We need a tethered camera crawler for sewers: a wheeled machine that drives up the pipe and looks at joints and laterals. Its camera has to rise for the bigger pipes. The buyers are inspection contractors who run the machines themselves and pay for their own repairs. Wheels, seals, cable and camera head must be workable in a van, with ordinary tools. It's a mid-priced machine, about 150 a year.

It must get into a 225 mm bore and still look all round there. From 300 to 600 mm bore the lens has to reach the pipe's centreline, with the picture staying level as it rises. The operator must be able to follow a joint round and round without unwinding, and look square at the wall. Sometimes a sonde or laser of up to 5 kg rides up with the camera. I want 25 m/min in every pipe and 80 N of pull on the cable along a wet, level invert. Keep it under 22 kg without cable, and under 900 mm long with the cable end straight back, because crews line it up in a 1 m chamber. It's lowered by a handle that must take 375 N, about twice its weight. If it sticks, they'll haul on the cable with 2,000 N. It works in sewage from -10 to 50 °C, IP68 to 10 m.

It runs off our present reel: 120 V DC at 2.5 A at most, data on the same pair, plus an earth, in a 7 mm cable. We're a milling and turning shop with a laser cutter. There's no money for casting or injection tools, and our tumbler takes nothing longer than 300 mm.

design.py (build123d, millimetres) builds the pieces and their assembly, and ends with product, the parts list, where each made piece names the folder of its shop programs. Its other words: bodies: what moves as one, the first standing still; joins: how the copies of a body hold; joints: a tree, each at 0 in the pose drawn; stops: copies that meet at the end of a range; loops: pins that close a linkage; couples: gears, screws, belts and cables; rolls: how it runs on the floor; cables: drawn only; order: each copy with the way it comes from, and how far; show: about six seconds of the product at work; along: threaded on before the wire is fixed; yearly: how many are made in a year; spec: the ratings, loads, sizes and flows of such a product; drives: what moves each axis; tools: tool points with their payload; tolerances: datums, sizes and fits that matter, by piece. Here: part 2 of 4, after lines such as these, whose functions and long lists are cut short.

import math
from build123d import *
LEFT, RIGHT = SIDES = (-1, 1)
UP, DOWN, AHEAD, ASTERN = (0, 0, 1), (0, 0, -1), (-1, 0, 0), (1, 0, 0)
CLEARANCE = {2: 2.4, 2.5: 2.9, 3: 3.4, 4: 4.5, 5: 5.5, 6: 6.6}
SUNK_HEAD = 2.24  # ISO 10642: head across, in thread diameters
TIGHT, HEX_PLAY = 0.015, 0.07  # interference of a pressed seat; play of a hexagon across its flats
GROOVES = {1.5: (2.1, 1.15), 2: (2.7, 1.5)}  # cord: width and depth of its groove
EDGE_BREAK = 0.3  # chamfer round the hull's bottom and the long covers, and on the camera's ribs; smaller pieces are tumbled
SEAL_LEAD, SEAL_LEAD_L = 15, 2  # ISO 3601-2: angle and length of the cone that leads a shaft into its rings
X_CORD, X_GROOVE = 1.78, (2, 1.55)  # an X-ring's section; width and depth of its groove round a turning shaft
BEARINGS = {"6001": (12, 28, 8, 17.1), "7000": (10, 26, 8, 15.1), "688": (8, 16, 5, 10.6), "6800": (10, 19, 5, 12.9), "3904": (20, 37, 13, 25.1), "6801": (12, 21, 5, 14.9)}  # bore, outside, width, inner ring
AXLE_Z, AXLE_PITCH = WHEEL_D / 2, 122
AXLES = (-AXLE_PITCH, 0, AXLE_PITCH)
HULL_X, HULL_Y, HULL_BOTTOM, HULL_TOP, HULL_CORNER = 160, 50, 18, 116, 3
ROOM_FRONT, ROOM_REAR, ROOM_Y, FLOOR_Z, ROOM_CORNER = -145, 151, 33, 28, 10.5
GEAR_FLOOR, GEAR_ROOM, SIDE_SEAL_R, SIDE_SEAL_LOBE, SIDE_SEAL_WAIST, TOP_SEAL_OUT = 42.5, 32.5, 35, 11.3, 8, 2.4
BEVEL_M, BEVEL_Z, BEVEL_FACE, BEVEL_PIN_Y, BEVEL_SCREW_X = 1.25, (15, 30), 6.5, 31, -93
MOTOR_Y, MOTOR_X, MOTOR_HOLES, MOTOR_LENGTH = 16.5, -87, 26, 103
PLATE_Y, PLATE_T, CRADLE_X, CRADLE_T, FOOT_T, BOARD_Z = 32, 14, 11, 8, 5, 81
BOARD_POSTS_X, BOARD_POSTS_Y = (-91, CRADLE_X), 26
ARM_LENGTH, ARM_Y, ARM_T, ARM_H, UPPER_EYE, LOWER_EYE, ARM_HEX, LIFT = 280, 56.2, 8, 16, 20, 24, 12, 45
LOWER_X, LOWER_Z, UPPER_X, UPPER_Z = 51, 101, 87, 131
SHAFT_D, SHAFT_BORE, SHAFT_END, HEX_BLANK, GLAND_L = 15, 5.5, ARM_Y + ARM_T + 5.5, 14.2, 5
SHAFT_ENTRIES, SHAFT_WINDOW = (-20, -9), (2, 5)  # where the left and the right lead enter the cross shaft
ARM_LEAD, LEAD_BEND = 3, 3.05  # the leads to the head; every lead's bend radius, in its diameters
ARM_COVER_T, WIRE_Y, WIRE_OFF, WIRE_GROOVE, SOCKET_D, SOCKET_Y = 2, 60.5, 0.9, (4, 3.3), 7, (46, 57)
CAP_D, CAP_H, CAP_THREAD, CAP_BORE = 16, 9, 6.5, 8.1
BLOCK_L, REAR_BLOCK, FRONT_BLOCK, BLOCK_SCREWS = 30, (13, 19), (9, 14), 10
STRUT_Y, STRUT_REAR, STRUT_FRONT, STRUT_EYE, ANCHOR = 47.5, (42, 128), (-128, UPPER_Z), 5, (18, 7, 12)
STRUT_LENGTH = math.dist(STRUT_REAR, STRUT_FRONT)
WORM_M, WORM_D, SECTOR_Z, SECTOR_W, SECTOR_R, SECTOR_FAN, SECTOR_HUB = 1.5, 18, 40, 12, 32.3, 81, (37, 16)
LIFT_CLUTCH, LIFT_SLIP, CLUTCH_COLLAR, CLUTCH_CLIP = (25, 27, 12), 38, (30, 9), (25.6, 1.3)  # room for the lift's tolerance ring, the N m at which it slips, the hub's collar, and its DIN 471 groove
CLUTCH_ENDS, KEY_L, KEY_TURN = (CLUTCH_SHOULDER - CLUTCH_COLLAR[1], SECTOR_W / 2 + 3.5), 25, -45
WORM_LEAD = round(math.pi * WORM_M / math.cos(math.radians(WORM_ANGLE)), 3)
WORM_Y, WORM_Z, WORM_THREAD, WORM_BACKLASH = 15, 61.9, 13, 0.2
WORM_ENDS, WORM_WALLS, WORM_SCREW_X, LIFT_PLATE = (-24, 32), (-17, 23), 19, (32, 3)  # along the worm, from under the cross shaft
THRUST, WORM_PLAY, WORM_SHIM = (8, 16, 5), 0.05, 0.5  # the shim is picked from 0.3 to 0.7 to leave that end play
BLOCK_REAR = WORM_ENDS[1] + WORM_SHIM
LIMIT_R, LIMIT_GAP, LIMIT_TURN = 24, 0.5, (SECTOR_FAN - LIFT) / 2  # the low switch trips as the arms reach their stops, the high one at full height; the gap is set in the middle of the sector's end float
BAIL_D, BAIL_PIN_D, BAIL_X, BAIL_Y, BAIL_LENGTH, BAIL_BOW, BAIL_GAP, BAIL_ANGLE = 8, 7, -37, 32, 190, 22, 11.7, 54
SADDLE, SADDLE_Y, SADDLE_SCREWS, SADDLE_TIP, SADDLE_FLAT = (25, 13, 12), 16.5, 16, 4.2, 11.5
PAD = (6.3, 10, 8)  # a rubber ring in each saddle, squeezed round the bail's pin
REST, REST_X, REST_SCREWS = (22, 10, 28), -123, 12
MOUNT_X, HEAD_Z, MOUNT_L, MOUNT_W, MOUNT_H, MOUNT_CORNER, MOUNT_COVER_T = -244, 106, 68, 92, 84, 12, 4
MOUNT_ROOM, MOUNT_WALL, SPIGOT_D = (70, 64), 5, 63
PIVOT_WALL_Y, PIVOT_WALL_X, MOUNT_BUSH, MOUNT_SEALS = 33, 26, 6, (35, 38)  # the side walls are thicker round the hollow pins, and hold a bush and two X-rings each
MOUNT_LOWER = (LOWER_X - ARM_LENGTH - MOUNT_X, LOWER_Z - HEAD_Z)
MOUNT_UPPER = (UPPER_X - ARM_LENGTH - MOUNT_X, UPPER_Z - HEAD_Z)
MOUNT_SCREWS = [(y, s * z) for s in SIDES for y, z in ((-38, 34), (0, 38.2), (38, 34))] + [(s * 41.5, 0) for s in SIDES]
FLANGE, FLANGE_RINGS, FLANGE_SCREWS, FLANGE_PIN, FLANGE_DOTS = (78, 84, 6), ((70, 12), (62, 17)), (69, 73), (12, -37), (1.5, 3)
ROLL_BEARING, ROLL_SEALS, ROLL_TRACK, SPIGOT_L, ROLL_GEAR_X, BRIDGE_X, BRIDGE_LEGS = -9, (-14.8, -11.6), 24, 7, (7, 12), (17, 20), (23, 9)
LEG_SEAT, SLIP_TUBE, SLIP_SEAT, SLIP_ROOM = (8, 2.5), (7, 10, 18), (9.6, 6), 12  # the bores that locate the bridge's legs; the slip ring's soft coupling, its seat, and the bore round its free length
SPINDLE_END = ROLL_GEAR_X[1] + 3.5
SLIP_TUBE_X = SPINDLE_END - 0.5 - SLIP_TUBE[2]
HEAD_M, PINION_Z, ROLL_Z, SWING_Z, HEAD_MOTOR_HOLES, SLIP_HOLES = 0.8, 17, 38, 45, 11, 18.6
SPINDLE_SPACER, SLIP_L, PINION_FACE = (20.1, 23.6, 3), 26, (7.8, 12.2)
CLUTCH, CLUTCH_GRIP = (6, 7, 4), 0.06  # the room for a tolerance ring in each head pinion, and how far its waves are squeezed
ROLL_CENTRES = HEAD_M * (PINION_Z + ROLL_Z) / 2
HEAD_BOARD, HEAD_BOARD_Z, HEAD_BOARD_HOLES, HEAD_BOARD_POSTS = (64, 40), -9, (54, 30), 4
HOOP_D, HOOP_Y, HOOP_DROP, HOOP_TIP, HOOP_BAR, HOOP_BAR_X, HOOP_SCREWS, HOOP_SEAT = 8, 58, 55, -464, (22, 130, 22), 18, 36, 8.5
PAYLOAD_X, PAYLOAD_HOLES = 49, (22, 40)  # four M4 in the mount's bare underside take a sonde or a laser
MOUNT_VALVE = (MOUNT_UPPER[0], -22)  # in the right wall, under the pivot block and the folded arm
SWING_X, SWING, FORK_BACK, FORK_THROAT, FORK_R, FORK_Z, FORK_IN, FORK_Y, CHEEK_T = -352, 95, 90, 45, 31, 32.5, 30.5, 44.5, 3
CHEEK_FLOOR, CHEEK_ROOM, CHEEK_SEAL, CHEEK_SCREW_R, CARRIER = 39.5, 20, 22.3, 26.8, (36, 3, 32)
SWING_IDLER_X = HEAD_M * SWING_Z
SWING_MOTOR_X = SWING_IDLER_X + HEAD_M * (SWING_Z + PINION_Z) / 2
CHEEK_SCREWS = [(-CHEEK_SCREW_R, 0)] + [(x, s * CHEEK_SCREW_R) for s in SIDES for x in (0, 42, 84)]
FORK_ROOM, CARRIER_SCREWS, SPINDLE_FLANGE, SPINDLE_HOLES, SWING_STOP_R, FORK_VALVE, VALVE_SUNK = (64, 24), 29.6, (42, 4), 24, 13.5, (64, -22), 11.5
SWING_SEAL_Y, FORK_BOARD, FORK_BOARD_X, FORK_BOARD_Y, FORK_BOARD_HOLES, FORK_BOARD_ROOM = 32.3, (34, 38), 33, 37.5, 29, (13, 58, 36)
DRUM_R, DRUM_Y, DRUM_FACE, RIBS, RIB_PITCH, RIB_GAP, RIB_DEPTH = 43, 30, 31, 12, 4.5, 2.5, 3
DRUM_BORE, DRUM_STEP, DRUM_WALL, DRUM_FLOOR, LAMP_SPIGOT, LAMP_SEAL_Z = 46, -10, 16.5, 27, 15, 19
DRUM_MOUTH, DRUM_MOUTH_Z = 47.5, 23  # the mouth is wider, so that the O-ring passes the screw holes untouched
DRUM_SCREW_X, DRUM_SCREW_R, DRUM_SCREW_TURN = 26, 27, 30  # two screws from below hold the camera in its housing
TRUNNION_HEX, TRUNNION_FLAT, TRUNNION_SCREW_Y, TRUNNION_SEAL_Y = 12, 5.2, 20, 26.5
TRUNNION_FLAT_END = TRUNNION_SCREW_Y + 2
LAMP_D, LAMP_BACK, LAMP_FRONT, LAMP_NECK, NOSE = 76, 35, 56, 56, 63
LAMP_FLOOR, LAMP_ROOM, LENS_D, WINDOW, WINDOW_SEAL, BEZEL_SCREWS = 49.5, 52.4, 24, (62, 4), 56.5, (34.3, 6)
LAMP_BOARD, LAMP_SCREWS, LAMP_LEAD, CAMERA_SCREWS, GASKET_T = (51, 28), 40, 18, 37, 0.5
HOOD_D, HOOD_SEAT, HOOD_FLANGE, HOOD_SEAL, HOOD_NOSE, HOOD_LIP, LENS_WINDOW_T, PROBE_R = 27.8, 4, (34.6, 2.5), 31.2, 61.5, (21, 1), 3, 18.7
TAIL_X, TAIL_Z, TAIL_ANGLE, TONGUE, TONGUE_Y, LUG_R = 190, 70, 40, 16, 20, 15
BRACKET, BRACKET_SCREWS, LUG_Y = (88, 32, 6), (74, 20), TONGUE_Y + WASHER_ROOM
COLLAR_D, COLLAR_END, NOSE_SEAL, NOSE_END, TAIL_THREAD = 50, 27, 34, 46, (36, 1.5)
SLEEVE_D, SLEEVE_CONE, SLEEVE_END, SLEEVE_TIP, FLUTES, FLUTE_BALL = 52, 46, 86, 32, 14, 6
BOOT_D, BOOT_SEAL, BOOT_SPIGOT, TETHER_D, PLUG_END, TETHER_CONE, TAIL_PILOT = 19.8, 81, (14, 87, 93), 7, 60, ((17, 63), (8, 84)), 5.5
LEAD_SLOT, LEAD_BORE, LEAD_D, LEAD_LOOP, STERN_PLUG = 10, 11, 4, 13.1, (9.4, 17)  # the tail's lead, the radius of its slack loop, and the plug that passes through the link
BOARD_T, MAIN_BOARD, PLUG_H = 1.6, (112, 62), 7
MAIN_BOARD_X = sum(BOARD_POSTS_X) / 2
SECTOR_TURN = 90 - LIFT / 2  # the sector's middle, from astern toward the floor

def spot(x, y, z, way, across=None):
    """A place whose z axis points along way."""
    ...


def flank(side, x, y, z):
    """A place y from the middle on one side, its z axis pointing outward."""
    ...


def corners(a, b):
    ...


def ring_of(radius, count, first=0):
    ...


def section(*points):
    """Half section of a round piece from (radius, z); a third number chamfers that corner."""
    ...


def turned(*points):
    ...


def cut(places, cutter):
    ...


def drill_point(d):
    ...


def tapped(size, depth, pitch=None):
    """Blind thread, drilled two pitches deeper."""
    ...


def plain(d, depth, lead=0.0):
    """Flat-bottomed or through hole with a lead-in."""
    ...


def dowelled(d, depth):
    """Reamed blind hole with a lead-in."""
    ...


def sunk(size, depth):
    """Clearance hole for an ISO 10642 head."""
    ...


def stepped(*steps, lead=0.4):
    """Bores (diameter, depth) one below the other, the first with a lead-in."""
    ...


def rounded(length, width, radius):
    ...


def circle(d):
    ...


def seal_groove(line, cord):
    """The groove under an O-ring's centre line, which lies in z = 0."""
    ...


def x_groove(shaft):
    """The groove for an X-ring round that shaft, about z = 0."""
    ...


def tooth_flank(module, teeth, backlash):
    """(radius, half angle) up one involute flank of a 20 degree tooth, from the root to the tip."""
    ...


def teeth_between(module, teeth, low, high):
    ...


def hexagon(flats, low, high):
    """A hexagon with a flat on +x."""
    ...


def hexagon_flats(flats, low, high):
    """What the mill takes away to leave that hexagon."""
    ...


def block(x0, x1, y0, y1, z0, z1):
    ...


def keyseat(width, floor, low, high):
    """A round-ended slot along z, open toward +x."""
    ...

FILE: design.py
def make_bail_saddle():
    """A lozenge; y points outward. The outer wall bears the bail's pin; its rubber ring lies behind it."""
    length, width, height = SADDLE
    centre, corner = Vector(length / 2 - SADDLE_TIP, 0), Vector(SADDLE_FLAT / 2, width / 2)
    turn = math.atan2(corner.Y, corner.X - centre.X) - math.acos(SADDLE_TIP / (corner - centre).length)
    tangent = centre + Vector(math.cos(turn), math.sin(turn)) * SADDLE_TIP
    with BuildPart() as saddle:
        with BuildSketch():
            with BuildLine():
                for s in SIDES:
                    Polyline(*[(i * p.X, s * p.Y) for i, p in ((-1, tangent), (-1, corner), (1, corner), (1, tangent))])
                    ThreePointArc((s * tangent.X, tangent.Y), (s * length / 2, 0), (s * tangent.X, -tangent.Y))
            make_face()
        extrude(amount=height)
        cut([flank(LEFT, 0, width / 2, height / 2)], stepped((PAD[1] + 0.05, BAIL_GAP + PAD[2] - SADDLE_Y + width / 2), (BAIL_PIN_D + 0.2, width), lead=0.3))
        cut([Pos(s * SADDLE_SCREWS / 2, 0, height) for s in SIDES], sunk(3, height))
    return saddle.part


def make_bail_pad():
    bore, outside, thick = PAD
    with BuildPart() as pad:
        extrude(circle(outside) - circle(bore), thick)
    return pad.part


def make_bail_rest():
    length, width, height = REST
    with BuildPart() as rest:
        extrude(rounded(length, width, 1.5), height)
        cut([Pos(s * REST_SCREWS / 2, 0, height) for s in SIDES], stepped((6, 3.2), (CLEARANCE[3], height), lead=0.3))
    return rest.part


def hoop_leg():
    return MOUNT_X + HOOP_BAR_X + HOOP_BAR[0] / 2 - HOOP_TIP - HOOP_Y


def make_hoop():
    """The origin is the centre of the bow."""
    with BuildPart() as hoop:
        with BuildLine():
            Line((hoop_leg(), -HOOP_Y), (0, -HOOP_Y))
            ThreePointArc((0, -HOOP_Y), (-HOOP_Y, 0), (0, HOOP_Y))
            Line((0, HOOP_Y), (hoop_leg(), HOOP_Y))
        with BuildSketch(Plane((hoop_leg(), -HOOP_Y, 0), z_dir=AHEAD)):
            Circle(HOOP_D / 2)
        sweep()
    return hoop.part


def make_hoop_bar():
    # Hangs under the mount from z = 0
    length, width, height = HOOP_BAR
    rod = MOUNT_H / 2 - HOOP_DROP
    with BuildPart() as bar:
        with BuildSketch(Plane.YZ) as outline:
            Polygon((-width / 2, -height), (width / 2, -height), (width / 2, rod + 7), (30, 0), (-30, 0), (-width / 2, rod + 7), align=None)
            fillet([v for v in outline.vertices() if abs(v.X) > 40], 3)
        extrude(amount=length / 2, both=True)
        cut([spot(-length / 2, s * HOOP_Y, rod - (HOOP_SEAT - HOOP_D) / 2, AHEAD) for s in SIDES], plain(HOOP_SEAT, length, 0.5))
        cut([spot(x, y, -height, DOWN) for x, y in corners(10, 2 * HOOP_Y)], plain(4, height + rod))  # M4
        cut([spot(0, s * HOOP_SCREWS / 2, -height, DOWN) for s in SIDES], stepped((8, 8), (CLEARANCE[4], height), lead=0.3))
    return bar.part


# ---------------------------------------------------------------- mount and roll drive

def mount_seal_line():
    return rounded(MOUNT_ROOM[0] + 4.6, MOUNT_ROOM[1] + 4.6, ROOM_CORNER + 2.3)


def flange_seal_line():
    return circle(SPIGOT_D + 4.5)


def make_mount():
    face = lambda y, z: spot(0, y, z, AHEAD)
    back = lambda y, z: spot(MOUNT_L, y, z, ASTERN)
    with BuildPart() as mount:
        extrude(rounded(MOUNT_W, MOUNT_H, MOUNT_CORNER).moved(back(0, 0)), -MOUNT_L)
        extrude(rounded(*MOUNT_ROOM, ROOM_CORNER).moved(back(0, 0)), PIVOT_WALL_X - MOUNT_L, mode=Mode.SUBTRACT)
        extrude(rounded(2 * PIVOT_WALL_Y, MOUNT_ROOM[1], ROOM_CORNER).moved(back(0, 0)), MOUNT_WALL - MOUNT_L, mode=Mode.SUBTRACT)
        cut([face(0, 0)], plain(SPIGOT_D, MOUNT_WALL, 0.4))
        cut([face(0, 0)], seal_groove(flange_seal_line(), 1.5))
        cut([back(0, 0)], seal_groove(mount_seal_line(), 1.5))
        cut([face(y, z) for y, z in corners(*FLANGE_SCREWS)], tapped(4, 7.5))
        cut([face(*FLANGE_PIN)], dowelled(3, 6))
        cut([back(y, z) for y, z in MOUNT_SCREWS], tapped(3, 7))
        cut([flank(s, MOUNT_LOWER[0], MOUNT_W / 2, MOUNT_LOWER[1]) for s in SIDES], stepped((17, MOUNT_BUSH), (SHAFT_D + 0.2, MOUNT_W / 2 - PIVOT_WALL_Y), lead=0.3))
        cut([flank(s, MOUNT_LOWER[0], y, MOUNT_LOWER[1]) for s in SIDES for y in MOUNT_SEALS], x_groove(SHAFT_D))  # each X-ring has a closed groove
        cut([flank(s, MOUNT_UPPER[0] + i * BLOCK_SCREWS, MOUNT_W / 2, MOUNT_UPPER[1]) for s in SIDES for i in SIDES], tapped(4, 8.1))
        cut([flank(s, MOUNT_UPPER[0], MOUNT_W / 2, MOUNT_UPPER[1]) for s in SIDES], plain(9, 1.5))  # room for the pivot pins' tips
        cut([spot(HOOP_BAR_X, s * HOOP_SCREWS / 2, -MOUNT_H / 2, DOWN) for s in SIDES], tapped(4, 7.1))
        cut([spot(PAYLOAD_X + x, y, -MOUNT_H / 2, DOWN) for x, y in corners(*PAYLOAD_HOLES)], tapped(4, 6.3))
        cut([flank(RIGHT, MOUNT_VALVE[0], MOUNT_W / 2, MOUNT_VALVE[1])], plain(8, 13))  # M8 x 1
    return mount.part


def make_mount_cover():
    """z points astern from the mount's back face."""
    posts = [(y, HEAD_BOARD_Z + z) for y, z in corners(*HEAD_BOARD_HOLES)]
    with BuildPart() as cover:
        extrude(rounded(MOUNT_W, MOUNT_H, MOUNT_CORNER), MOUNT_COVER_T)
        fillet(cover.faces().sort_by(Axis.Z)[-1].edges(), 1)
        with BuildSketch():
            with Locations(*posts):
                Circle(3)
        extrude(amount=-HEAD_BOARD_POSTS)
        cut([spot(y, z, -HEAD_BOARD_POSTS, DOWN) for y, z in posts], tapped(2.5, 5.2))
        cut([Pos(y, z, MOUNT_COVER_T) for y, z in MOUNT_SCREWS], plain(CLEARANCE[3], MOUNT_COVER_T))
    return cover.part


def make_roll_flange():
    """z points astern from the mount's front face."""
    width, height, thick = FLANGE
    (wide, step), (narrow, front) = FLANGE_RINGS
    (_, seat, length, _), spigot = BEARINGS["3904"], SPIGOT_D / 2 - 0.02
    with BuildPart() as flange:
        extrude(rounded(width, height, 8), -thick)
        revolve(section((0, -front), (narrow / 2, -front, 1), (narrow / 2, -step), (wide / 2, -step, 1), (wide / 2, 0), (spigot, 0), (spigot, SPIGOT_L, 1.8), (0, SPIGOT_L)), Axis.Z)
        cut([Pos(0, 0, SPIGOT_L)], stepped((seat, SPIGOT_L - ROLL_BEARING), (31, SPIGOT_L - ROLL_BEARING + 0.5), (ROLL_TRACK + 0.2, SPIGOT_L + front)))
        cut([Pos(0, 0, z) for z in ROLL_SEALS], x_groove(ROLL_TRACK))
        cut([Pos(0, 0, ROLL_BEARING + length + 1.6)], plain(seat + 2, 1.6))  # DIN 472 groove
        cut([Pos(y, z) for y, z in corners(*FLANGE_SCREWS)], plain(CLEARANCE[4], thick))
        cut([Pos(*FLANGE_PIN)], plain(3.1, thick, 0.3))
        cut([Pos(s * BRIDGE_LEGS[0], BRIDGE_LEGS[1], SPIGOT_L) for s in SIDES], plain(*LEG_SEAT, 0.3))
        cut([Pos(s * BRIDGE_LEGS[0], BRIDGE_LEGS[1], SPIGOT_L - LEG_SEAT[1]) for s in SIDES], tapped(3, 5.3))
        cut([spot(s * FLANGE_DOTS[1] / 2, height / 2, -thick / 2, (0, 1, 0)) for s in SIDES], plain(FLANGE_DOTS[0], 1))  # two dots mark its top
    return flange.part


def make_spindle():
    """z points astern from the mount's front face."""
    d, thick = SPINDLE_FLANGE
    back, clip, seat, mouth = SWING_X + FORK_BACK - MOUNT_X, ROLL_GEAR_X[1], SLIP_SEAT[0] / 2, SLIP_TUBE_X + SLIP_SEAT[1]
    with BuildPart() as spindle:
        revolve(section((4, back - thick, 0.5), (d / 2 - 0.02, back - thick, 0.5), (d / 2 - 0.02, back), (ROLL_TRACK / 2, back), (ROLL_TRACK / 2, ROLL_BEARING, 0.6), (10, ROLL_BEARING),
                        (10, clip), (9.5, clip), (9.5, clip + 1.3), (10, clip + 1.3), (10, SPINDLE_END, 0.5), (SLIP_ROOM / 2, SPINDLE_END, 0.5),  # DIN 471 groove
                        (SLIP_ROOM / 2, mouth + SLIP_ROOM / 2 - seat), (seat, mouth), (seat, SLIP_TUBE_X), (4, SLIP_TUBE_X)), Axis.Z)
        add(keyseat(3, 8.2, ROLL_GEAR_X[0], clip - 1).rotate(Axis.Z, 90), mode=Mode.SUBTRACT)
        cut([Pos(y, z, back) for y, z in corners(SPINDLE_HOLES, SPINDLE_HOLES)], sunk(3, thick))
    return spindle.part


def make_spindle_spacer():
    """It stands between the bearing's inner ring and the roll gear."""
    bore, outside, thick = SPINDLE_SPACER
    with BuildPart() as spacer:
        revolve(section((bore / 2, 0, 0.2), (outside / 2, 0, 0.2), (outside / 2, thick), (bore / 2, thick)), Axis.Z)
    return spacer.part


def make_roll_gear():
    width = ROLL_GEAR_X[1] - ROLL_GEAR_X[0]
    with BuildPart() as gear:
        add(teeth_between(HEAD_M, ROLL_Z, 0, width))
        cut([spot(0, 0, 0, DOWN)], plain(20.02, width, 0.4))
        add(block(0, 11.4, -1.5, 1.5, 0, width), mode=Mode.SUBTRACT)
    return gear.part


def make_pinion_hub():
    """z = 0 at its motor's face."""
    low, high = PINION_FACE
    with BuildPart() as hub:
        revolve(section((0, 3.2), (4.5, 3.2, 0.3), (4.5, low), (CLUTCH[0] / 2, low), (CLUTCH[0] / 2, high, 0.3), (0, high)), Axis.Z)
        cut([spot(0, 0, 3.2, DOWN)], plain(3.02, 9, 0.3))
        cut([spot(4.5, 0, 5.5, ASTERN)], plain(2.5, 4.5))  # M2.5
    return hub.part


def make_head_pinion():
    """It sits on a tolerance ring, which slips before a knock on the camera breaks the gearhead."""
    low, high = PINION_FACE
    with BuildPart() as pinion:
        add(teeth_between(HEAD_M, PINION_Z, low, high))
        cut([spot(0, 0, low, DOWN)], plain(CLUTCH[1], high - low, 0.3))
    return pinion.part


def make_roll_bridge():
    """z points astern from the mount's front face. Its legs stand in two bores of the flange, which centre the slip ring and set the gears' mesh."""
    foot = SPIGOT_L - LEG_SEAT[1]
    legs = [(s * BRIDGE_LEGS[0], BRIDGE_LEGS[1]) for s in SIDES]
    front, back = BRIDGE_X
    with BuildPart() as bridge:
        with BuildSketch(Plane.XY.offset(front)) as outline:
            Circle(13)
            with Locations((0, BRIDGE_LEGS[1])):
                SlotCenterToCenter(2 * BRIDGE_LEGS[0], 9)
            with Locations((0, ROLL_CENTRES - 8)):
                RectangleRounded(19, 32, 7)
            fillet([v for v in outline.vertices() if 9 < abs(v.X) < 14 and 4 < v.Y < 14], 4.2)
        extrude(amount=back - front)
        with BuildSketch(Plane.XY.offset(foot)):
            with Locations(*legs):
                Circle(LEG_SEAT[0] / 2 - 0.03)
        extrude(amount=front - foot)
        chamfer(bridge.edges().group_by(Axis.Z)[0], 0.3)
        cut([Pos(y, z, back) for y, z in legs], plain(CLEARANCE[3], back))
        cut([Pos(0, 0, back)], plain(10, back - front))
        cut([Pos(0, ROLL_CENTRES, back)], plain(6.02, back - front))
        cut([spot(s * HEAD_MOTOR_HOLES / 2, ROLL_CENTRES, front, DOWN) for s in SIDES], sunk(2, back - front))
        cut([Pos(s * SLIP_HOLES / 2, 0, back) for s in SIDES], plain(2, back - front))  # M2
    return bridge.part


# ---------------------------------------------------------------- fork and camera

def cheek_line(radius):
    with BuildSketch() as outline:
        with Locations((SWING_MOTOR_X / 2, 0)):
            SlotCenterToCenter(SWING_MOTOR_X, 2 * radius)
    return outline.face()


def fork_side():
    """The arms taper from a crease at the throat to their round ends."""
    turn = math.atan2(FORK_Z, FORK_THROAT) + math.acos(FORK_R / math.hypot(FORK_THROAT, FORK_Z))
    edge = [(FORK_R * math.cos(turn), FORK_R * math.sin(turn)), (FORK_THROAT, FORK_Z), (FORK_BACK, FORK_Z)]
    with BuildSketch() as outline:
        with BuildLine():
            Polyline(*edge, *[(x, -z) for x, z in reversed(edge)])
            ThreePointArc((edge[0][0], -edge[0][1]), (-FORK_R, 0), edge[0])
        make_face()
        fillet(outline.vertices().group_by(Axis.X)[-1], 2)
    return outline.face()


def fork_board_room(posts):
    """The recess for the fork board in the left cheek, with or without the two posts that stand out from its walls."""
    front, rear, _ = FORK_BOARD_ROOM
    with BuildSketch() as outline:
        with Locations(((front + rear) / 2, 0)):
            RectangleRounded(rear - front, 2 * CHEEK_ROOM, 3.2)
        if posts:
            with Locations(*[(FORK_BOARD_X, s * (FORK_BOARD_HOLES / 2 + 4)) for s in SIDES]):
                SlotCenterToCenter(8, 6, rotation=90, mode=Mode.SUBTRACT)
            fillet([v for v in outline.vertices() if abs(v.X - FORK_BOARD_X) < 4 and abs(v.Y) > CHEEK_ROOM - 0.01], 3.2)
    return outline.face()


def make_fork():
    cheeks = [flank(s, 0, FORK_Y, 0) for s in SIDES]
    carrier_d, _, carrier_y = CARRIER
    with BuildPart() as fork:
        extrude(fork_side().moved(cheeks[0]), -2 * FORK_Y)
        add(block(-FORK_R, FORK_THROAT, -FORK_IN, FORK_IN, -FORK_Z, FORK_Z), mode=Mode.SUBTRACT)
        cut(cheeks, Solid.extrude(cheek_line(CHEEK_ROOM), (0, 0, CHEEK_FLOOR - FORK_Y)))
        cut(cheeks, seal_groove(cheek_line(CHEEK_SEAL), 1.5))
        cut([flank(s, x, FORK_Y, z) for s in SIDES for x, z in CHEEK_SCREWS], tapped(3, 6))
        cut([flank(s, 0, CHEEK_FLOOR, 0) for s in SIDES], stepped((21 - TIGHT, 5), (18, 5.3), (12.2, 10)))  # 6801 seats
        cut([flank(s, 0, SWING_SEAL_Y, 0) for s in SIDES], x_groove(12))
        for posts, floor in ((False, FORK_BOARD_Y), (True, FORK_BOARD_ROOM[2])):
            cut(cheeks[:1], Solid.extrude(fork_board_room(posts), (0, 0, floor - FORK_Y)))
        cut([flank(LEFT, FORK_BOARD_X, FORK_BOARD_Y, s * FORK_BOARD_HOLES / 2) for s in SIDES], tapped(2.5, 4.2))
        cut([flank(RIGHT, SWING_MOTOR_X, CHEEK_FLOOR, 0)], plain(carrier_d, CHEEK_FLOOR - carrier_y, 0.4))
        cut([flank(LEFT, FORK_ROOM[0], FORK_Y, 0)], plain(FORK_ROOM[1], 2 * FORK_Y))
        cut([flank(RIGHT, SWING_MOTOR_X, carrier_y, s * CARRIER_SCREWS / 2) for s in SIDES], tapped(3, 6))
        cut([flank(RIGHT, SWING_IDLER_X, CHEEK_FLOOR, 0)], dowelled(4, 5.5))
        with BuildSketch(Plane(flank(RIGHT, 0, CHEEK_FLOOR, 0))):  # the stop pin's slot ends the swing
            SlotArc(Edge.make_circle(SWING_STOP_R, start_angle=179 - SWING, end_angle=181 + SWING), 3.2)
        extrude(amount=-2.5, mode=Mode.SUBTRACT)
        seat = FORK_BACK - SPINDLE_FLANGE[1]
        cut([spot(FORK_BACK, 0, 0, ASTERN)], stepped((SPINDLE_FLANGE[0], SPINDLE_FLANGE[1]), (10, FORK_BACK - FORK_ROOM[0])))
        cut([spot(seat, 0, 0, ASTERN)], seal_groove(circle(17.5), 1.5))
        cut([spot(seat, y, z, ASTERN) for y, z in corners(SPINDLE_HOLES, SPINDLE_HOLES)], tapped(3, 7))
        cut([spot(*FORK_VALVE, -FORK_Z, DOWN)], stepped((17, VALVE_SUNK), (8, FORK_Z)))  # M8 x 1
    return fork.part


def make_cheek_cover():
    with BuildPart() as cover:
        extrude(fork_side(), CHEEK_T)
        cut([Pos(x, z, CHEEK_T) for x, z in CHEEK_SCREWS], sunk(3, CHEEK_T))
    return cover.part


def make_motor_carrier():
    d, thick, _ = CARRIER
    with BuildPart() as carrier:
        revolve(section((3.01, 0), (d / 2 - 0.03, 0, 0.4), (d / 2 - 0.03, thick), (3.01, thick)), Axis.Z)
        cut([Pos(0, s * HEAD_MOTOR_HOLES / 2, thick) for s in SIDES], sunk(2, thick))
        cut([Pos(0, s * CARRIER_SCREWS / 2, thick) for s in SIDES], plain(CLEARANCE[3], thick))
    return carrier.part


def trunnion(end):
    """z is the distance from the middle of the drum. A set screw bears on its flat. It goes greased through the fork's X-ring and the drum's O-ring:
    a cone leads them on, the flat runs out in a ramp, and tumbling rounds the edges of both."""
    slope, slip, seat, collar = math.tan(math.radians(SEAL_LEAD)), 5.99, 6.005, 7.3  # it slips through its bearing up to the k5 seat
    with BuildPart() as pin:
        revolve(section((3, DRUM_WALL), (slip - SEAL_LEAD_L * slope, DRUM_WALL), (slip, DRUM_WALL + SEAL_LEAD_L), (slip, CHEEK_FLOOR - 5.5), (seat, CHEEK_FLOOR - 5),
                        (seat, CHEEK_FLOOR), (collar, CHEEK_FLOOR), (collar, end), (3, end, 0.4)), Axis.Z)
        with BuildSketch(Plane.XZ):
            Polygon((-collar, DRUM_WALL), (-TRUNNION_FLAT, DRUM_WALL), (-TRUNNION_FLAT, TRUNNION_FLAT_END), (-collar, TRUNNION_FLAT_END + (collar - TRUNNION_FLAT) / slope), align=None)
        extrude(amount=collar, both=True, mode=Mode.SUBTRACT)
    return pin.part


def make_drive_trunnion():
    end = FORK_Y - 0.5
    with BuildPart() as pin:
        add(trunnion(end))
        add(hexagon_flats(TRUNNION_HEX - HEX_PLAY, CHEEK_FLOOR + 0.5, end), mode=Mode.SUBTRACT)
    return pin.part


def make_wire_trunnion():
    return trunnion(FORK_Y - 3.2)


def make_swing_gear():
    with BuildPart() as gear:
        add(teeth_between(HEAD_M, SWING_Z, 0, 4))
        add(hexagon(TRUNNION_HEX, 0, 4), mode=Mode.SUBTRACT)
        cut([spot(-SWING_STOP_R, 0, 0, DOWN)], plain(3 - 2 * TIGHT, 4, 0.3))
    return gear.part


def make_swing_idler():
    with BuildPart() as gear:
        add(teeth_between(HEAD_M, SWING_Z, 0, 4))
        revolve(section((0, -0.4), (5, -0.4), (5, 4.4), (0, 4.4)), Axis.Z)
        cut([spot(0, 0, -0.4, DOWN)], plain(4.05, 5, 0.3))
    return gear.part


def drum_screws(radius):
    """The places of the camera's two screws in the drum, whose +y is down."""
    return [Rot(s * DRUM_SCREW_TURN, 0, 0) * spot(-DRUM_SCREW_X, radius, 0, (0, 1, 0)) for s in SIDES]


def camera_room():
    """The drum's bore behind its step, between the trunnions' walls."""
    with BuildSketch() as outline:
        Circle(DRUM_BORE / 2 - 0.2)
        Rectangle(DRUM_BORE, 2 * DRUM_WALL, mode=Mode.INTERSECT)
        fillet([v for v in outline.vertices() if abs(v.Y) > 1], 6.2)
    return outline.face()


def make_drum():
    """Turned about z, the swing axis; the lens looks along -x."""
    gaps = [(k - (RIBS - 1) / 2) * RIB_PITCH for k in range(RIBS)]
    root, (wide, deep) = DRUM_R - RIB_DEPTH, GROOVES[1.5]
    ribs = [p for z in gaps for p in ((DRUM_R, z - RIB_GAP / 2, EDGE_BREAK), (root, z - RIB_GAP / 2), (root, z + RIB_GAP / 2), (DRUM_R, z + RIB_GAP / 2, EDGE_BREAK))]
    with BuildPart() as drum:
        revolve(section((0, -DRUM_Y), (DRUM_R, -DRUM_Y, 1), *ribs, (DRUM_R, DRUM_Y, 1), (0, DRUM_Y)), Axis.Z)
        add(block(-50, -DRUM_FACE, -50, 50, -50, 50), mode=Mode.SUBTRACT)
        cut([spot(-DRUM_FACE, 0, 0, AHEAD)], plain(DRUM_MOUTH, DRUM_FACE - DRUM_MOUTH_Z, 0.5))
        cut([spot(-DRUM_MOUTH_Z, 0, 0, AHEAD)], plain(DRUM_BORE, DRUM_MOUTH_Z + DRUM_STEP, 0.7))
        extrude(camera_room().moved(spot(DRUM_STEP, 0, 0, ASTERN)), DRUM_FLOOR - DRUM_STEP, mode=Mode.SUBTRACT)
        cut([spot(0, 0, s * DRUM_Y, (0, 0, s)) for s in SIDES], plain(12, DRUM_Y, 0.6))
        cut([Pos(0, 0, s * TRUNNION_SEAL_Y + wide / 2) for s in SIDES], plain(12 + 2 * deep, wide))  # the trunnions' O-rings
        cut([spot(DRUM_STEP, 0, s * TRUNNION_SCREW_Y, AHEAD) for s in SIDES], plain(4, -DRUM_STEP))  # M4
        cut(drum_screws(DRUM_SCREW_R + 20), stepped((6, 20), (CLEARANCE[3], 26)))
    return drum.part


def make_lamp_housing():
    """z points ahead from the swing axis, which lies along x."""
    spigot, collar, (wide, deep), low = DRUM_BORE / 2 - 0.03, DRUM_MOUTH / 2 - 0.1, GROOVES[1.5], LAMP_SEAL_Z - GROOVES[1.5][0] / 2
    with BuildPart() as housing:
        revolve(section((LENS_D / 2 + 0.05, LAMP_SPIGOT, 0.4), (spigot, LAMP_SPIGOT, 0.6), (spigot, low), (DRUM_BORE / 2 - deep, low), (DRUM_BORE / 2 - deep, low + wide), (spigot, low + wide),
                        (spigot, DRUM_MOUTH_Z + 0.3), (collar, DRUM_MOUTH_Z + 0.3), (collar, DRUM_FACE), (LAMP_NECK / 2, DRUM_FACE), (LAMP_NECK / 2, LAMP_BACK), (LAMP_D / 2, LAMP_BACK, 3), (LAMP_D / 2, LAMP_FRONT, 0.5),
                        (LAMP_ROOM / 2, LAMP_FRONT), (LAMP_ROOM / 2, LAMP_FLOOR), (LENS_D / 2 + 0.05, LAMP_FLOOR)), Axis.Z)
        cut([Pos(0, 0, LAMP_FLOOR)], plain(HOOD_D + 0.05, HOOD_SEAT))
        cut([Pos(0, 0, LAMP_FRONT)], seal_groove(circle(WINDOW_SEAL), 1.5))
        cut([spot(0, -PROBE_R, LAMP_SPIGOT, DOWN)], tapped(3, 5.3))
        cut([Pos(x, y, LAMP_FRONT) for x, y in ring_of(*BEZEL_SCREWS)], tapped(2.5, 6))
        cut([Pos(s * LAMP_SCREWS / 2, 0, LAMP_FLOOR) for s in SIDES], tapped(2.5, 5.2))
        cut([Pos(0, LAMP_LEAD, LAMP_FLOOR)], plain(5.5, LAMP_FLOOR))
        cut([spot(0, 0, LAMP_SPIGOT, DOWN) * Pos(s * CAMERA_SCREWS / 2, 0) for s in SIDES], tapped(2.5, 5.2))
        cut([Rot(0, 0, s * DRUM_SCREW_TURN) * spot(0, -collar, DRUM_SCREW_X, (0, -1, 0)) for s in SIDES], tapped(3, 6))
    return housing.part


def make_lens_hood():
    """It parts the lens from the lamps right through the front window, and carries the lens's own glass; z as for the lamp housing"""
    r, bore, low, (flange, thick), (lip, depth) = HOOD_D / 2, LENS_D / 2 + 0.05, LAMP_FLOOR - HOOD_SEAT, HOOD_FLANGE, HOOD_LIP
    with BuildPart() as hood:
        revolve(section((bore, low, 0.4), (r, low, 0.4), (r, LAMP_FRONT - thick), (flange / 2, LAMP_FRONT - thick), (flange / 2, LAMP_FRONT), (r, LAMP_FRONT), (r, HOOD_NOSE, 0.4),
                        (lip / 2, HOOD_NOSE, 0.5), (lip / 2, HOOD_NOSE - depth), (bore, HOOD_NOSE - depth)), Axis.Z)
        cut([Pos(0, 0, LAMP_FRONT)], seal_groove(circle(HOOD_SEAL), 1.5))
    return hood.part


def make_bezel():
    glass, thick, front = WINDOW[0], WINDOW[1] + 0.8 * GASKET_T, NOSE - LAMP_FRONT
    with BuildPart() as bezel:
        revolve(section((glass / 2 + 0.15, 0, 0.3), (LAMP_D / 2, 0, 0.5), (LAMP_D / 2, front, 0.6), (LAMP_ROOM / 2 + 1, front, 1.8), (LAMP_ROOM / 2 + 1, thick), (glass / 2 + 0.15, thick)), Axis.Z)
        cut([Pos(x, y, front) for x, y in ring_of(*BEZEL_SCREWS)], sunk(2.5, front))
    return bezel.part

# ---------------------------------------------------------------- tail

def make_tail_bracket():
    """The origin is on the hinge."""
    (width, height, thick), face, lug = BRACKET, HULL_X - TAIL_X, LUG_Y
    with BuildPart() as bracket:
        with BuildSketch(Plane.XZ):
            Circle(LUG_R)
            Rectangle(-face, 2 * LUG_R, align=(Align.MAX, Align.CENTER))
        extrude(amount=lug + ARM_T, both=True)
        add(block(-TONGUE, LUG_R, -lug, lug, -LUG_R, LUG_R), mode=Mode.SUBTRACT)
        extrude(rounded(width, height, 5).moved(spot(face, 0, 0, ASTERN)), thick)
        cut([spot(-TONGUE, 0, 0, ASTERN)], plain(18, -face))
        cut([flank(LEFT, 0, lug + ARM_T, 0)], plain(12, 2 * (lug + ARM_T)))
        cut([spot(face + thick, y, z, ASTERN) for y, z in corners(*BRACKET_SCREWS)], plain(CLEARANCE[5], thick))
    return bracket.part


def make_tail_link():
    """z runs astern from the hinge, which lies along x; y is up. The tongue's square corner is the stop, and the lead's loop lies in its slot."""
    thread, (wide, deep) = TAIL_THREAD[0], GROOVES[2]
    groove, relief = COLLAR_END + 2, NOSE_SEAL + 2.5
    with BuildPart() as link:
        with BuildSketch(Plane.YZ) as tongue:
            Rectangle(2 * TONGUE, 2 * TONGUE)
            fillet(tongue.vertices().group_by(Axis.X)[-1].sort_by(Axis.Y)[0], TONGUE + 0.7)
            fillet(tongue.vertices().group_by(Axis.X)[0].sort_by(Axis.Y)[0], 3)
        extrude(amount=TONGUE_Y, both=True)
        Cylinder(COLLAR_D / 2, 2 * TONGUE, mode=Mode.INTERSECT)
        revolve(section((0, TONGUE), (COLLAR_D / 2, TONGUE), (COLLAR_D / 2, COLLAR_END, 0.5), (19.96, COLLAR_END), (19.96, groove), (20 - deep, groove), (20 - deep, groove + wide), (19.96, groove + wide),
                        (19.96, NOSE_SEAL, 0.6), (thread / 2 - 1.1, NOSE_SEAL), (thread / 2 - 1.1, relief), (thread / 2, relief), (thread / 2, NOSE_END, 1), (0, NOSE_END)), Axis.Z)
        cut([Pos(0, 0, NOSE_END)], turned((0, 0), (10, 0), (10, -14), (9.25, -14), (9.25, -18), (LEAD_BORE / 2, -18), (LEAD_BORE / 2, -37), (0, -37 - drill_point(LEAD_BORE))))  # M20 x 1.5 socket
        add(block(-LEAD_SLOT / 2, LEAD_SLOT / 2, -TONGUE, TONGUE, -TONGUE, TONGUE), mode=Mode.SUBTRACT)
        cut([spot(s * TONGUE_Y, 0, 0, (s, 0, 0)) for s in SIDES], stepped((10, TAIL_PILOT), (8, TONGUE_Y), lead=0.3))  # M8 x 1 behind the pins' pilots
    return link.part


def flute_line():
    """(radius, z) of a flute's ball centre where it starts and ends."""
    slope = (SLEEVE_D - 4 - SLEEVE_TIP) / 2 / (SLEEVE_END - SLEEVE_CONE)
    return [(SLEEVE_TIP / 2 + slope * (SLEEVE_END - z) + FLUTE_BALL / 2 - 0.9, z) for z in (SLEEVE_CONE + 8, SLEEVE_END + 3)]


def make_plug_sleeve():
    """It stops on the tether anchor's shoulder, short of the link's collar; an O-ring at each end keeps the plug dry."""
    thread, pitch = TAIL_THREAD
    (r0, z0), (r1, z1) = flute_line()
    mouth, (wide, deep) = COLLAR_END + 0.5, GROOVES[2]
    with BuildPart() as sleeve:
        revolve(section((20, mouth, 0.8), (SLEEVE_D / 2, mouth, 1.5), (SLEEVE_D / 2, SLEEVE_CONE - 2), (SLEEVE_D / 2 - 2, SLEEVE_CONE), (SLEEVE_TIP / 2, SLEEVE_END), (10, SLEEVE_END),
                        (10, SLEEVE_END - 10), (12.5, SLEEVE_END - 10), (12.5, NOSE_END + 6), ((thread - pitch) / 2, NOSE_END + 6), ((thread - pitch) / 2, NOSE_END + 2.5), (thread / 2, NOSE_END + 2.5),
                        (thread / 2, NOSE_SEAL + 0.5), (20, NOSE_SEAL + 0.5)), Axis.Z)
        add(tube(0.5 * BOOT_D, BOOT_D + 2 * deep, wide).moved(Pos(0, 0, BOOT_SEAL - wide / 2)), mode=Mode.SUBTRACT)
        ball = FLUTE_BALL / 2
        with BuildSketch(Plane.XZ, mode=Mode.PRIVATE) as half:
            SlotCenterToCenter(math.hypot(r1 - r0, z1 - z0), 2 * ball, rotation=90)
            split(bisect_by=Plane.YZ)
        flute = Solid.revolve(half.sketch.face(), 360, Axis.Z).moved(Pos((r0 + r1) / 2, 0, (z0 + z1) / 2) * Rot(0, math.degrees(math.atan2(r1 - r0, z1 - z0)), 0))
        cut([Rot(0, 0, 360 * k / FLUTES) for k in range(FLUTES)], flute)
    return sleeve.part


def make_tether_anchor():
    """The tether's aramid is spread and potted in its cone, so that the pull goes by its shoulder into the sleeve, and none through the plug"""
    ((mouth, start), (neck, end)), (spigot, step, tip), shoulder, bore = TETHER_CONE, BOOT_SPIGOT, SLEEVE_END - 10, TETHER_D / 2 + 0.1
    with BuildPart() as anchor:
        revolve(section((mouth / 2, PLUG_END, 0.3), (12, PLUG_END, 0.5), (12, shoulder, 0.3), (BOOT_D / 2, shoulder), (BOOT_D / 2, step, 0.6), (spigot / 2, step), (spigot / 2, tip, 0.6),
                        (bore, tip, 0.6), (bore, end), (neck / 2, end), (mouth / 2, start)), Axis.Z)
    return anchor.part


# ---------------------------------------------------------------- boards

def main_board_holes():
    return [(x - MAIN_BOARD_X, s * BOARD_POSTS_Y) for x in BOARD_POSTS_X for s in SIDES]


def make_main_board():
    with BuildPart() as board:
        extrude(rounded(*MAIN_BOARD, 2), BOARD_T)
        cut([Pos(x, y, BOARD_T) for x, y in main_board_holes()], plain(3.2, BOARD_T))
    return board.part


def make_head_board():
    with BuildPart() as board:
        extrude(rounded(*HEAD_BOARD, 5), BOARD_T)
        cut([Pos(x, y, BOARD_T) for x, y in corners(*HEAD_BOARD_HOLES)], plain(2.7, BOARD_T))
    return board.part


def make_fork_board():
    with BuildPart() as board:
        extrude(rounded(*FORK_BOARD, 1.5), BOARD_T)
        cut([Pos(0, s * FORK_BOARD_HOLES / 2, BOARD_T) for s in SIDES], plain(2.7, BOARD_T))
    return board.part


def make_lamp_board():
    with BuildPart() as board:
        extrude(circle(LAMP_BOARD[0]) - circle(LAMP_BOARD[1]), BOARD_T)
        cut([Pos(s * LAMP_SCREWS / 2, 0, BOARD_T) for s in SIDES], plain(2.7, BOARD_T))
    return board.part


# ---------------------------------------------------------------- bought parts

KEYS = {2: 1.5, 2.5: 2, 3: 2.5, 4: 3, 5: 4, 6: 5}


def shank(d, top, length):
    return [(0, -length), (d / 2, -length, 0.1 * d), (d / 2, top)]


def cap_screw(d, length):
    head = {2: 3.8, 2.5: 4.5, 3: 5.5, 4: 7, 5: 8.5}[d] / 2
    return turned(*shank(d, 0, length), (head, 0), (head, d, 0.1 * d), (0, d)) - hexagon(KEYS[d], 0.45 * d, d)


def sunk_screw(d, length):
    head = SUNK_HEAD * d / 2
    return turned(*shank(d, d / 2 - head, length), (head, 0), (0, 0)) - hexagon(0.8 * KEYS[d], -0.44 * d, 0)


def button_screw(d, length):
    return turned(*shank(d, 0, length), (0.95 * d, 0), (0.95 * d, 0.08 * d), (0.75 * d, 0.36 * d), (0.4 * d, 0.55 * d), (0, 0.55 * d)) - hexagon(0.8 * KEYS[d], 0.2 * d, d)


def set_screw(d, length):
    return turned(*shank(d, 0, length), (0, 0)) - hexagon(d / 2, -0.39 * d, 0)


def shoulder_screw(shoulder):
    return turned(*shank(4, 0, 6), (2.49, 0), (2.49, shoulder), (4.5, shoulder), (4.5, shoulder + 3, 0.4), (0, shoulder + 3)) - hexagon(2.5, shoulder + 1, shoulder + 3)


def dowel(d, length):
    return turned((0, 0), (d / 2, 0, 0.1 * d), (d / 2, length, 0.1 * d), (0, length))


def tube(bore, outside, length):
    return turned((bore / 2, 0), (outside / 2, 0), (outside / 2, length), (bore / 2, length))


def inner_ring(name):
    bore, _, width, split_d = BEARINGS[name]
    return turned((bore / 2, 0, 0.3), (split_d / 2, 0), (split_d / 2, width), (bore / 2, width, 0.3))


def outer_ring(name):
    _, outside, width, split_d = BEARINGS[name]
    return turned((split_d / 2 + 0.05, 0), (outside / 2, 0, 0.3), (outside / 2, width, 0.3), (split_d / 2 + 0.05, width))


def thrust_rings():
    """Shaft washer with the balls, and housing washer, which lies on z = 0."""
    bore, outside, height = THRUST
    return tube(bore, outside - 0.2, height - 1.55).moved(Pos(0, 0, 1.55)), tube(bore + 0.2, outside, 1.5)


def x_ring(shaft):
    """Four lips, about z = 0 in its groove round that shaft."""
    lip = X_CORD / 4
    with BuildSketch(Plane.XZ) as cord:
        with Locations((shaft / 2 + X_GROOVE[1] / 2, 0)):
            Rectangle(3 * lip, 3 * lip)
            with GridLocations(2.3 * lip, 2.3 * lip, 2, 2):
                Circle(0.85 * lip)
    return Solid.revolve(cord.sketch.face(), 360, Axis.Z)


def lip_seal(bore, outside, width):
    """DIN 3760, holding pressure from +z; the lip is drawn as it presses on the shaft."""
    r, wall = bore / 2, min(1.2, width / 4)
    return turned((r + 0.4, 0), (outside / 2, 0, 0.3), (outside / 2, width), (outside / 2 - wall, width), (outside / 2 - wall, wall), (r + 0.4 + wall, wall), (r + wall, 0.85 * width), (r + 0.3, 0.85 * width), (r - 0.15, 0.65 * width))


def flanged_bush():
    return turned((5.01, 0), (9, 0), (9, 1), (6, 1), (6, 9, 0.3), (5.01, 9))


def o_ring(mean, cord):
    return Solid.make_torus(mean / 2, cord / 2)


def arm_socket():
    """z is the distance from the middle of the hull."""
    back, front = SOCKET_Y
    return turned((0, back), (SOCKET_D / 2 - 0.02, back, 0.3), (SOCKET_D / 2 - 0.02, front), (2.53, front), (2.53, front - 6), (0, front - 6))


def arm_plug():
    """Its lead leaves toward -x; the cap nut keeps it in its socket."""
    face, top = SOCKET_Y[1], ARM_Y + ARM_T + CAP_BORE - 0.05
    body = turned((0, face - 5.8), (2.5, face - 5.8, 0.3), (2.5, face), (SOCKET_D / 2 - 0.05, face), (SOCKET_D / 2 - 0.05, top, 0.4), (0, top))
    return body + dowel(WIRE_GROOVE[0] - 0.2, ARM_HEX / 2 - 0.1).moved(spot(0, 0, WIRE_Y, AHEAD))


def lead_bedding():
    """It fills a window of the cross shaft round its lead, which comes in along +x and turns toward +z."""
    behind, beyond = SHAFT_WINDOW
    bend = LEAD_BEND * ARM_LEAD
    window = keyseat(WIRE_GROOVE[0], 0, -behind, beyond).rotate(Axis.Z, 180) & tube(SHAFT_BORE + 1.5, SHAFT_D - 0.1, behind + beyond).moved(Pos(0, 0, -behind))
    return window - Solid.make_torus(bend, ARM_LEAD / 2, Plane((WIRE_OFF - bend, 0, bend), z_dir=(0, 1, 0)))


def thermal_pad():
    return tube(LAMP_BOARD[1], LAMP_BOARD[0], GASKET_T).cut(*[plain(d, GASKET_T).moved(Pos(x, y, GASKET_T)) for x, y, d in [(s * LAMP_SCREWS / 2, 0, 2.7) for s in SIDES] + [(0, LAMP_LEAD, 5.5)]])


def key(width, length, floor):
    return keyseat(width, floor, 0, length) & block(floor, floor + width, -width, width, 0, length)


def circlip(bore, outside, gap, thick):
    return tube(bore, outside, thick) - block(0, outside, -gap / 2, gap / 2, 0, thick)


def waved_ring(bore, outside, width):
    """A tolerance ring: a split band of 0.4 strip, its waves drawn as far into hub and bore as they are squeezed."""
    strip, waves = 0.4, 24
    low, high = (bore - CLUTCH_GRIP) / 2, (outside + CLUTCH_GRIP) / 2 - strip
    line = [(r, 360 * (k + 0.25 * i) / waves) for k in range(waves) for i, r in enumerate((low, low, high, high))][:-2]
    faces = [[Vector(r + rise, 0).rotate(Axis.Z, turn) for r, turn in line] for rise in (0, strip)]
    return Solid.extrude(Face(Wire.make_polygon(faces[1] + faces[0][::-1])), (0, 0, width))


def worm_wheel_gap(z):
    """The gap that the worm's thread generates at z from the wheel's middle, with the worm on +x."""
    centres, turn, slope = LOWER_Z - WORM_Z, WORM_LEAD / (2 * math.pi), math.tan(math.radians(20))
    pitch, deepest, flanks = turn * SECTOR_Z, math.sqrt((WORM_D / 2 + 1.25 * WORM_M) ** 2 - z**2), ([], [])
    for side, points in zip(SIDES, flanks):
        for k in range(5):
            height = deepest + (centres - SECTOR_R - deepest) * k / 4  # above the worm's axis
            r = math.hypot(height, z)
            along, lean = side * (WORM_LEAD / 4 - (r - WORM_D / 2) * slope) + turn * math.atan2(z, height), -side * slope * height / r - turn * z / r**2
            contact = (centres - pitch - height) / lean
            points.append(Vector(centres - height, contact, z).rotate(Axis.Z, math.degrees((along - contact) / pitch)))
    roots = [Vector(0.983 * points[0].X, 0.983 * points[0].Y, z) for points in flanks]
    return Wire([Edge.make_line(roots[0], flanks[0][0]), Edge.make_spline(flanks[0]), Edge.make_line(flanks[0][-1], flanks[1][-1]),
                 Edge.make_spline(flanks[1][::-1]), Edge.make_line(flanks[1][0], roots[1]), Edge.make_line(*roots[::-1])])


def worm_sector():
    """A segment of a throated worm wheel. The fan points to +x; its teeth lie about z = 0."""
    edge, low = Vector(2 * SECTOR_R, 0).rotate(Axis.Z, SECTOR_FAN / 2), SECTOR_W / 2 - SECTOR_HUB[1]
    with BuildPart() as sector:
        with BuildSketch(Plane.XY.offset(-SECTOR_W / 2)) as fan:
            Polygon((0, 0), (edge.X, -edge.Y), (edge.X, edge.Y), align=None)
            with Locations(Rot(0, 0, 180)):
                Circle(SECTOR_R, mode=Mode.INTERSECT)
            Circle(SECTOR_HUB[0] / 2)
            fillet([v for v in fan.vertices() if abs(Vector(v).length - SECTOR_HUB[0] / 2) < 0.01], 2.5)
        extrude(amount=SECTOR_W)
        extrude(circle(SECTOR_HUB[0]).moved(Pos(0, 0, SECTOR_W / 2)), -SECTOR_HUB[1])
        Torus(LOWER_Z - WORM_Z, WORM_D / 2 - WORM_M, rotation=(0, 0, 180), mode=Mode.SUBTRACT)
        gap, count = Solid.make_loft([worm_wheel_gap(k * (SECTOR_W + 1) / 4) for k in range(-2, 3)]), round(SECTOR_FAN * SECTOR_Z / 360) + 1
        cut([Rot(0, 0, 360 * k / SECTOR_Z - SECTOR_FAN / 2) for k in range(count)], gap)
        cut([spot(0, 0, low, DOWN)], plain(LIFT_CLUTCH[1], SECTOR_HUB[1], 0.5))
    return sector.part


def bevel_gear(teeth, mate, hub):
    """Straight bevel gear; the cone's apex is at the origin, a tooth on +x."""
    cone, far = math.atan2(teeth, mate), BEVEL_M * math.hypot(teeth, mate) / 2
    near, virtual = 1 - BEVEL_FACE / far, teeth / math.cos(cone)
    along, out, pitch = Vector(math.sin(cone), 0, math.cos(cone)), Vector(math.cos(cone), 0, -math.sin(cone)), BEVEL_M * virtual / 2
    rise = tooth_flank(BEVEL_M, virtual, 0.14)
    rise = [(rise[0][0] - 0.6, rise[0][1])] + rise[-3:]
    heel = [along * far + out * (r * math.cos(a) - pitch) + Vector(0, way * r * math.sin(a)) for way in SIDES for r, a in rise[::-way]]
    tooth = Solid.make_loft([Wire.make_polygon([p * f for p in heel]) for f in (near + 0.01, 0.99)], ruled=True)
    root, rim = (along * far - out * depth for depth in (1.25 * BEVEL_M, 2.4 * BEVEL_M))
    body = turned((0, rim.Z * near if teeth < mate else BEVEL_FACE), *([(rim.X * near, rim.Z * near)] if teeth < mate else [(root.X * near - 2, BEVEL_FACE), (rim.X * near, rim.Z * near)]),
                  (root.X * near, root.Z * near), (root.X, root.Z), (rim.X, rim.Z), (hub[0][0], rim.Z), *hub, (0, hub[-1][1]))
    return body.fuse(*[tooth.rotate(Axis.Z, 360 * k / teeth) for k in range(teeth)])


def bevel_wheel():
    end = GEAR_FLOOR - 8 - MOTOR_Y
    gear = bevel_gear(*BEVEL_Z[::-1], [(10, end - 0.6), (8.5, end - 0.6), (8.5, end)]).rotate(Axis.Z, 180 / BEVEL_Z[1])
    return gear - plain(12.02, end).moved(Pos(0, 0, end)) - plain(3, 24).moved(spot(12, 0, BEVEL_PIN_Y - MOTOR_Y, ASTERN))


def bevel_pinion():
    """Its hub is the k5 seat of a bearing of its own, which lies in the motor plate, and its shoulder sets its depth of mesh."""
    shoulder, screw, seat = MOTOR_X - PLATE_T - AXLES[0], BEVEL_SCREW_X - AXLES[0], 5.005
    end = screw + 2.5
    bore = plain(6.02, end).moved(Pos(0, 0, end)) - block(2.52, 4, -4, 4, 0, end)
    return bevel_gear(*BEVEL_Z, [(6, shoulder), (seat, shoulder), (seat, end, 0.4)]) - bore - plain(3, seat).moved(spot(seat, 0, screw, ASTERN))


def gearmotor(barrels, pilot, shaft, holes, thread):
    """Case: (diameter, end) of gearhead, motor and encoder behind the face at z = 0."""
    points, start = [(shaft / 2 + 0.05, -5), (shaft / 2 + 0.05, pilot[1]), (pilot[0] / 2, pilot[1], 0.3), (pilot[0] / 2, 0)], 0
    for d, end in barrels:
        points += [(d / 2, -start), (d / 2, -end)]
        start = end
    return turned(*points, (0, -start), (0, -5)).cut(*[plain(*thread).moved(Pos(x, y)) for x, y in holes])


def motor_shaft(d, length, flat_from):
    """The output shaft, with a flat on +x."""
    return turned((0, -4.9), (d / 2, -4.9), (d / 2, length, 0.3), (0, length)) - block(d / 2 - 0.5, d, -d, d, flat_from, length)


def potted_module(length, width, height, holes, lug):
    """A module in a case, with a step for a screw at each corner."""
    body = Solid.extrude(rounded(length, width, 2), (0, 0, height))
    return body.cut(*[stepped((6.4, height - lug), (CLEARANCE[3], height), lead=0.2).moved(Pos(x, y, height)) for x, y in corners(*holes)])


def strut_eye():
    return tube(7, 10, STRUT_EYE).moved(flank(RIGHT, 0, -STRUT_EYE / 2, 0))


def strut_cylinder():
    """Along z from its eye."""
    return turned((0, 4), (2.4, 4), (2.4, 13), (6, 13, 1), (6, 125, 1), (3.03, 125), (3.03, 70), (0, 70)) + strut_eye()


def strut_rod():
    return turned((0, 4), (2.4, 4), (2.4, 9), (4, 9, 0.6), (4, 17, 0.6), (3, 17), (3, STRUT_LENGTH - 75), (0, STRUT_LENGTH - 75)) + strut_eye()


def fill_valve():
    return turned((0, -7), (4, -7, 0.5), (4, 0), (5, 0), (5, 9, 0.8), (0, 9)) + hexagon(11, 0, 3)


def stern_socket():
    """M10 x 1 into the hull; its nose is threaded M8 x 0.75 for the plug's ring."""
    return turned((0, -9), (5, -9, 0.5), (5, 0), (4, 0), (4, 8, 0.4), (0, 8)) + hexagon(14, 0, 3) - plain(5.6, 9).moved(Pos(0, 0, 8))


def stern_plug():
    """z as for its socket."""
    d, end = STERN_PLUG
    return turned((0, -0.8), (2.75, -0.8, 0.3), (2.75, 8), (4, 8), (4, 3.5), (d / 2, 3.5), (d / 2, 13, 0.5), (3.2, 13), (2.6, end), (0, end))


def barrel(thread, length, body, behind):
    """A threaded nose from z = 0 forward, with a body behind it."""
    return turned((0, -behind), (body / 2, -behind, 0.5), (body / 2, 0), (thread / 2, 0), (thread / 2, length, 0.4), (0, length))


def ring_terminal():
    """An M4 eye with its barrel bent up."""
    return tube(4.3, 8, 0.8) + block(3, 9.5, -1.8, 1.8, 0, 0.8) + Solid.make_cylinder(1.7, 8, Plane((7.7, 0, 0)))


def slip_ring_stator():
    return turned((4.05, 0), (12, 0), (12, 2.5), (6.25, 2.5), (6.25, SLIP_L, 0.5), (0, SLIP_L), (0, 5), (4.05, 5)).cut(*[plain(2.4, 3).moved(Pos(s * SLIP_HOLES / 2, 0, 3)) for s in SIDES])


def zoom_camera():
    """z points ahead from the swing axis, which lies along x."""
    body = block(-14, 14, -15, 15, -24, LAMP_SPIGOT) + block(-21.5, 21.5, -4, 4, LAMP_SPIGOT - 2, LAMP_SPIGOT) + block(-4, 4, 15, 20, -6, 2)
    front = HOOD_NOSE - HOOD_LIP[1] - LENS_WINDOW_T - 0.6
    body += turned((0, 0), (LENS_D / 2, 0), (LENS_D / 2, front, 0.5), (10, front), (8, front - 2.4), (0, front - 0.9))
    return body.cut(*[plain(CLEARANCE[2.5], 2).moved(Pos(s * CAMERA_SCREWS / 2, 0, LAMP_SPIGOT)) for s in SIDES])


def heat_probe():
    return turned(*shank(3, 0, 4.5), (0, 0)) + hexagon(5.5, 0, 4)


def tether_socket():
    """Six pins and a key in a shell with an M20 x 1.5 thread."""
    shell = turned((0, -11), (10, -11, 0.8), (10, 0), (12, 0), (12, 6), (8.5, 6), (8.5, 1), (0, 1)) + block(7, 9, -1, 1, 1, 6)
    return shell.fuse(*[Solid.make_cylinder(0.75, 5, Plane((x, y, 1))) for x, y in ring_of(4.5, 5, 36) + [(0, 0)]])


def tether_plug():
    """Its spigot is bonded into the anchor's mouth."""
    end, (mouth, start) = PLUG_END - NOSE_END, TETHER_CONE[0]
    plug = turned((0, 1.2), (8.4, 1.2), (8.4, 6), (12, 6), (12, end), (mouth / 2 - 0.05, end), (mouth / 2 - 0.05, start - NOSE_END, 0.3), (0, start - NOSE_END)) - block(6.9, 9, -1.1, 1.1, 1, 6)
    return plug.cut(*[Solid.make_cylinder(0.76, 5.3, Plane((x, y, 1))) for x, y in ring_of(4.5, 5, 36) + [(0, 0)]])


def tether_potting():
    (mouth, start), (neck, end) = TETHER_CONE
    return turned((TETHER_D / 2, start), (mouth / 2, start), (neck / 2, end), (TETHER_D / 2, end))


def tether_boot():
    (spigot, step, tip), end = BOOT_SPIGOT, SLEEVE_END + 32
    return turned((spigot / 2 + 0.03, step), (BOOT_D / 2, step), (BOOT_D / 2, tip), (5.5, end), (TETHER_D / 2, end), (TETHER_D / 2, tip), (spigot / 2 + 0.03, tip))


# ---------------------------------------------------------------- where things lie

def on_axles(y, axles=AXLES):
    return [flank(s, x, y, AXLE_Z) for s in SIDES for x in axles]


def on_pivots(y, xs, z):
    return [flank(s, x, y, z) for s in SIDES for x in xs]


def within(frames, *places):
    return [frame * place for frame in frames for place in places]


def flat(points, z=0.0):
    return [Pos(x, y, z) for x, y in points]


FLIP = Rot(180, 0, 0)
LOWER_PIVOTS, UPPER_PIVOTS = (LOWER_X, LOWER_X - ARM_LENGTH), (UPPER_X, UPPER_X - ARM_LENGTH)
DRIVE_MOTORS = [spot(MOTOR_X, s * MOTOR_Y, AXLE_Z, AHEAD, (0, s, 0)) for s in SIDES]
BEVEL_PINIONS = [spot(AXLES[0], s * MOTOR_Y, AXLE_Z, ASTERN, (0, s, 0)) for s in SIDES]
WORM_BLOCK = Pos(LOWER_X, WORM_Y, WORM_Z)
WORM = WORM_BLOCK * spot(0, 0, 0, ASTERN, UP)
LIFT_MOTOR = WORM_BLOCK * spot(BLOCK_REAR + LIFT_PLATE[1], 0, 0, AHEAD, UP)
LIMIT_FACE = -SECTOR_W / 2 - LIMIT_GAP
SECTOR = flank(RIGHT, LOWER_X, WORM_Y, LOWER_Z) * Rot(0, 0, SECTOR_TURN)
CLUTCH_HUB = flank(RIGHT, LOWER_X, WORM_Y, LOWER_Z) * Rot(0, 0, KEY_TURN)
STRUT_WAY = Vector(STRUT_FRONT[0] - STRUT_REAR[0], 0, STRUT_FRONT[1] - STRUT_REAR[1]).normalized()
MOUNT = Pos(MOUNT_X, 0, HEAD_Z)
ROLL = MOUNT * spot(0, 0, 0, ASTERN)
FORK = Pos(SWING_X, 0, HEAD_Z)
CHEEKS = [FORK * flank(s, 0, 0, 0) for s in SIDES]
LENS = FORK * spot(0, 0, 0, AHEAD, (0, -1, 0))
HEAD_MOTORS = [MOUNT * spot(BRIDGE_X[1], 0, ROLL_CENTRES, AHEAD, UP), CHEEKS[1] * Pos(SWING_MOTOR_X, 0, CARRIER[2])]
HEAD_BOARD_AT = MOUNT * spot(MOUNT_L - HEAD_BOARD_POSTS, 0, HEAD_BOARD_Z, AHEAD, (0, -1, 0))
MAIN_BOARD_AT = Pos(MAIN_BOARD_X, 0, BOARD_Z)
HOOP_BAR_AT = MOUNT * Pos(HOOP_BAR_X, 0, -MOUNT_H / 2)
STERN = spot(HULL_X, 0, 0, ASTERN)
TAIL = Pos(TAIL_X, 0, TAIL_Z) * Rot(0, -TAIL_ANGLE, 0) * spot(0, 0, 0, ASTERN)
TAIL_WAY = [math.cos(math.radians(TAIL_ANGLE)), 0, math.sin(math.radians(TAIL_ANGLE))]
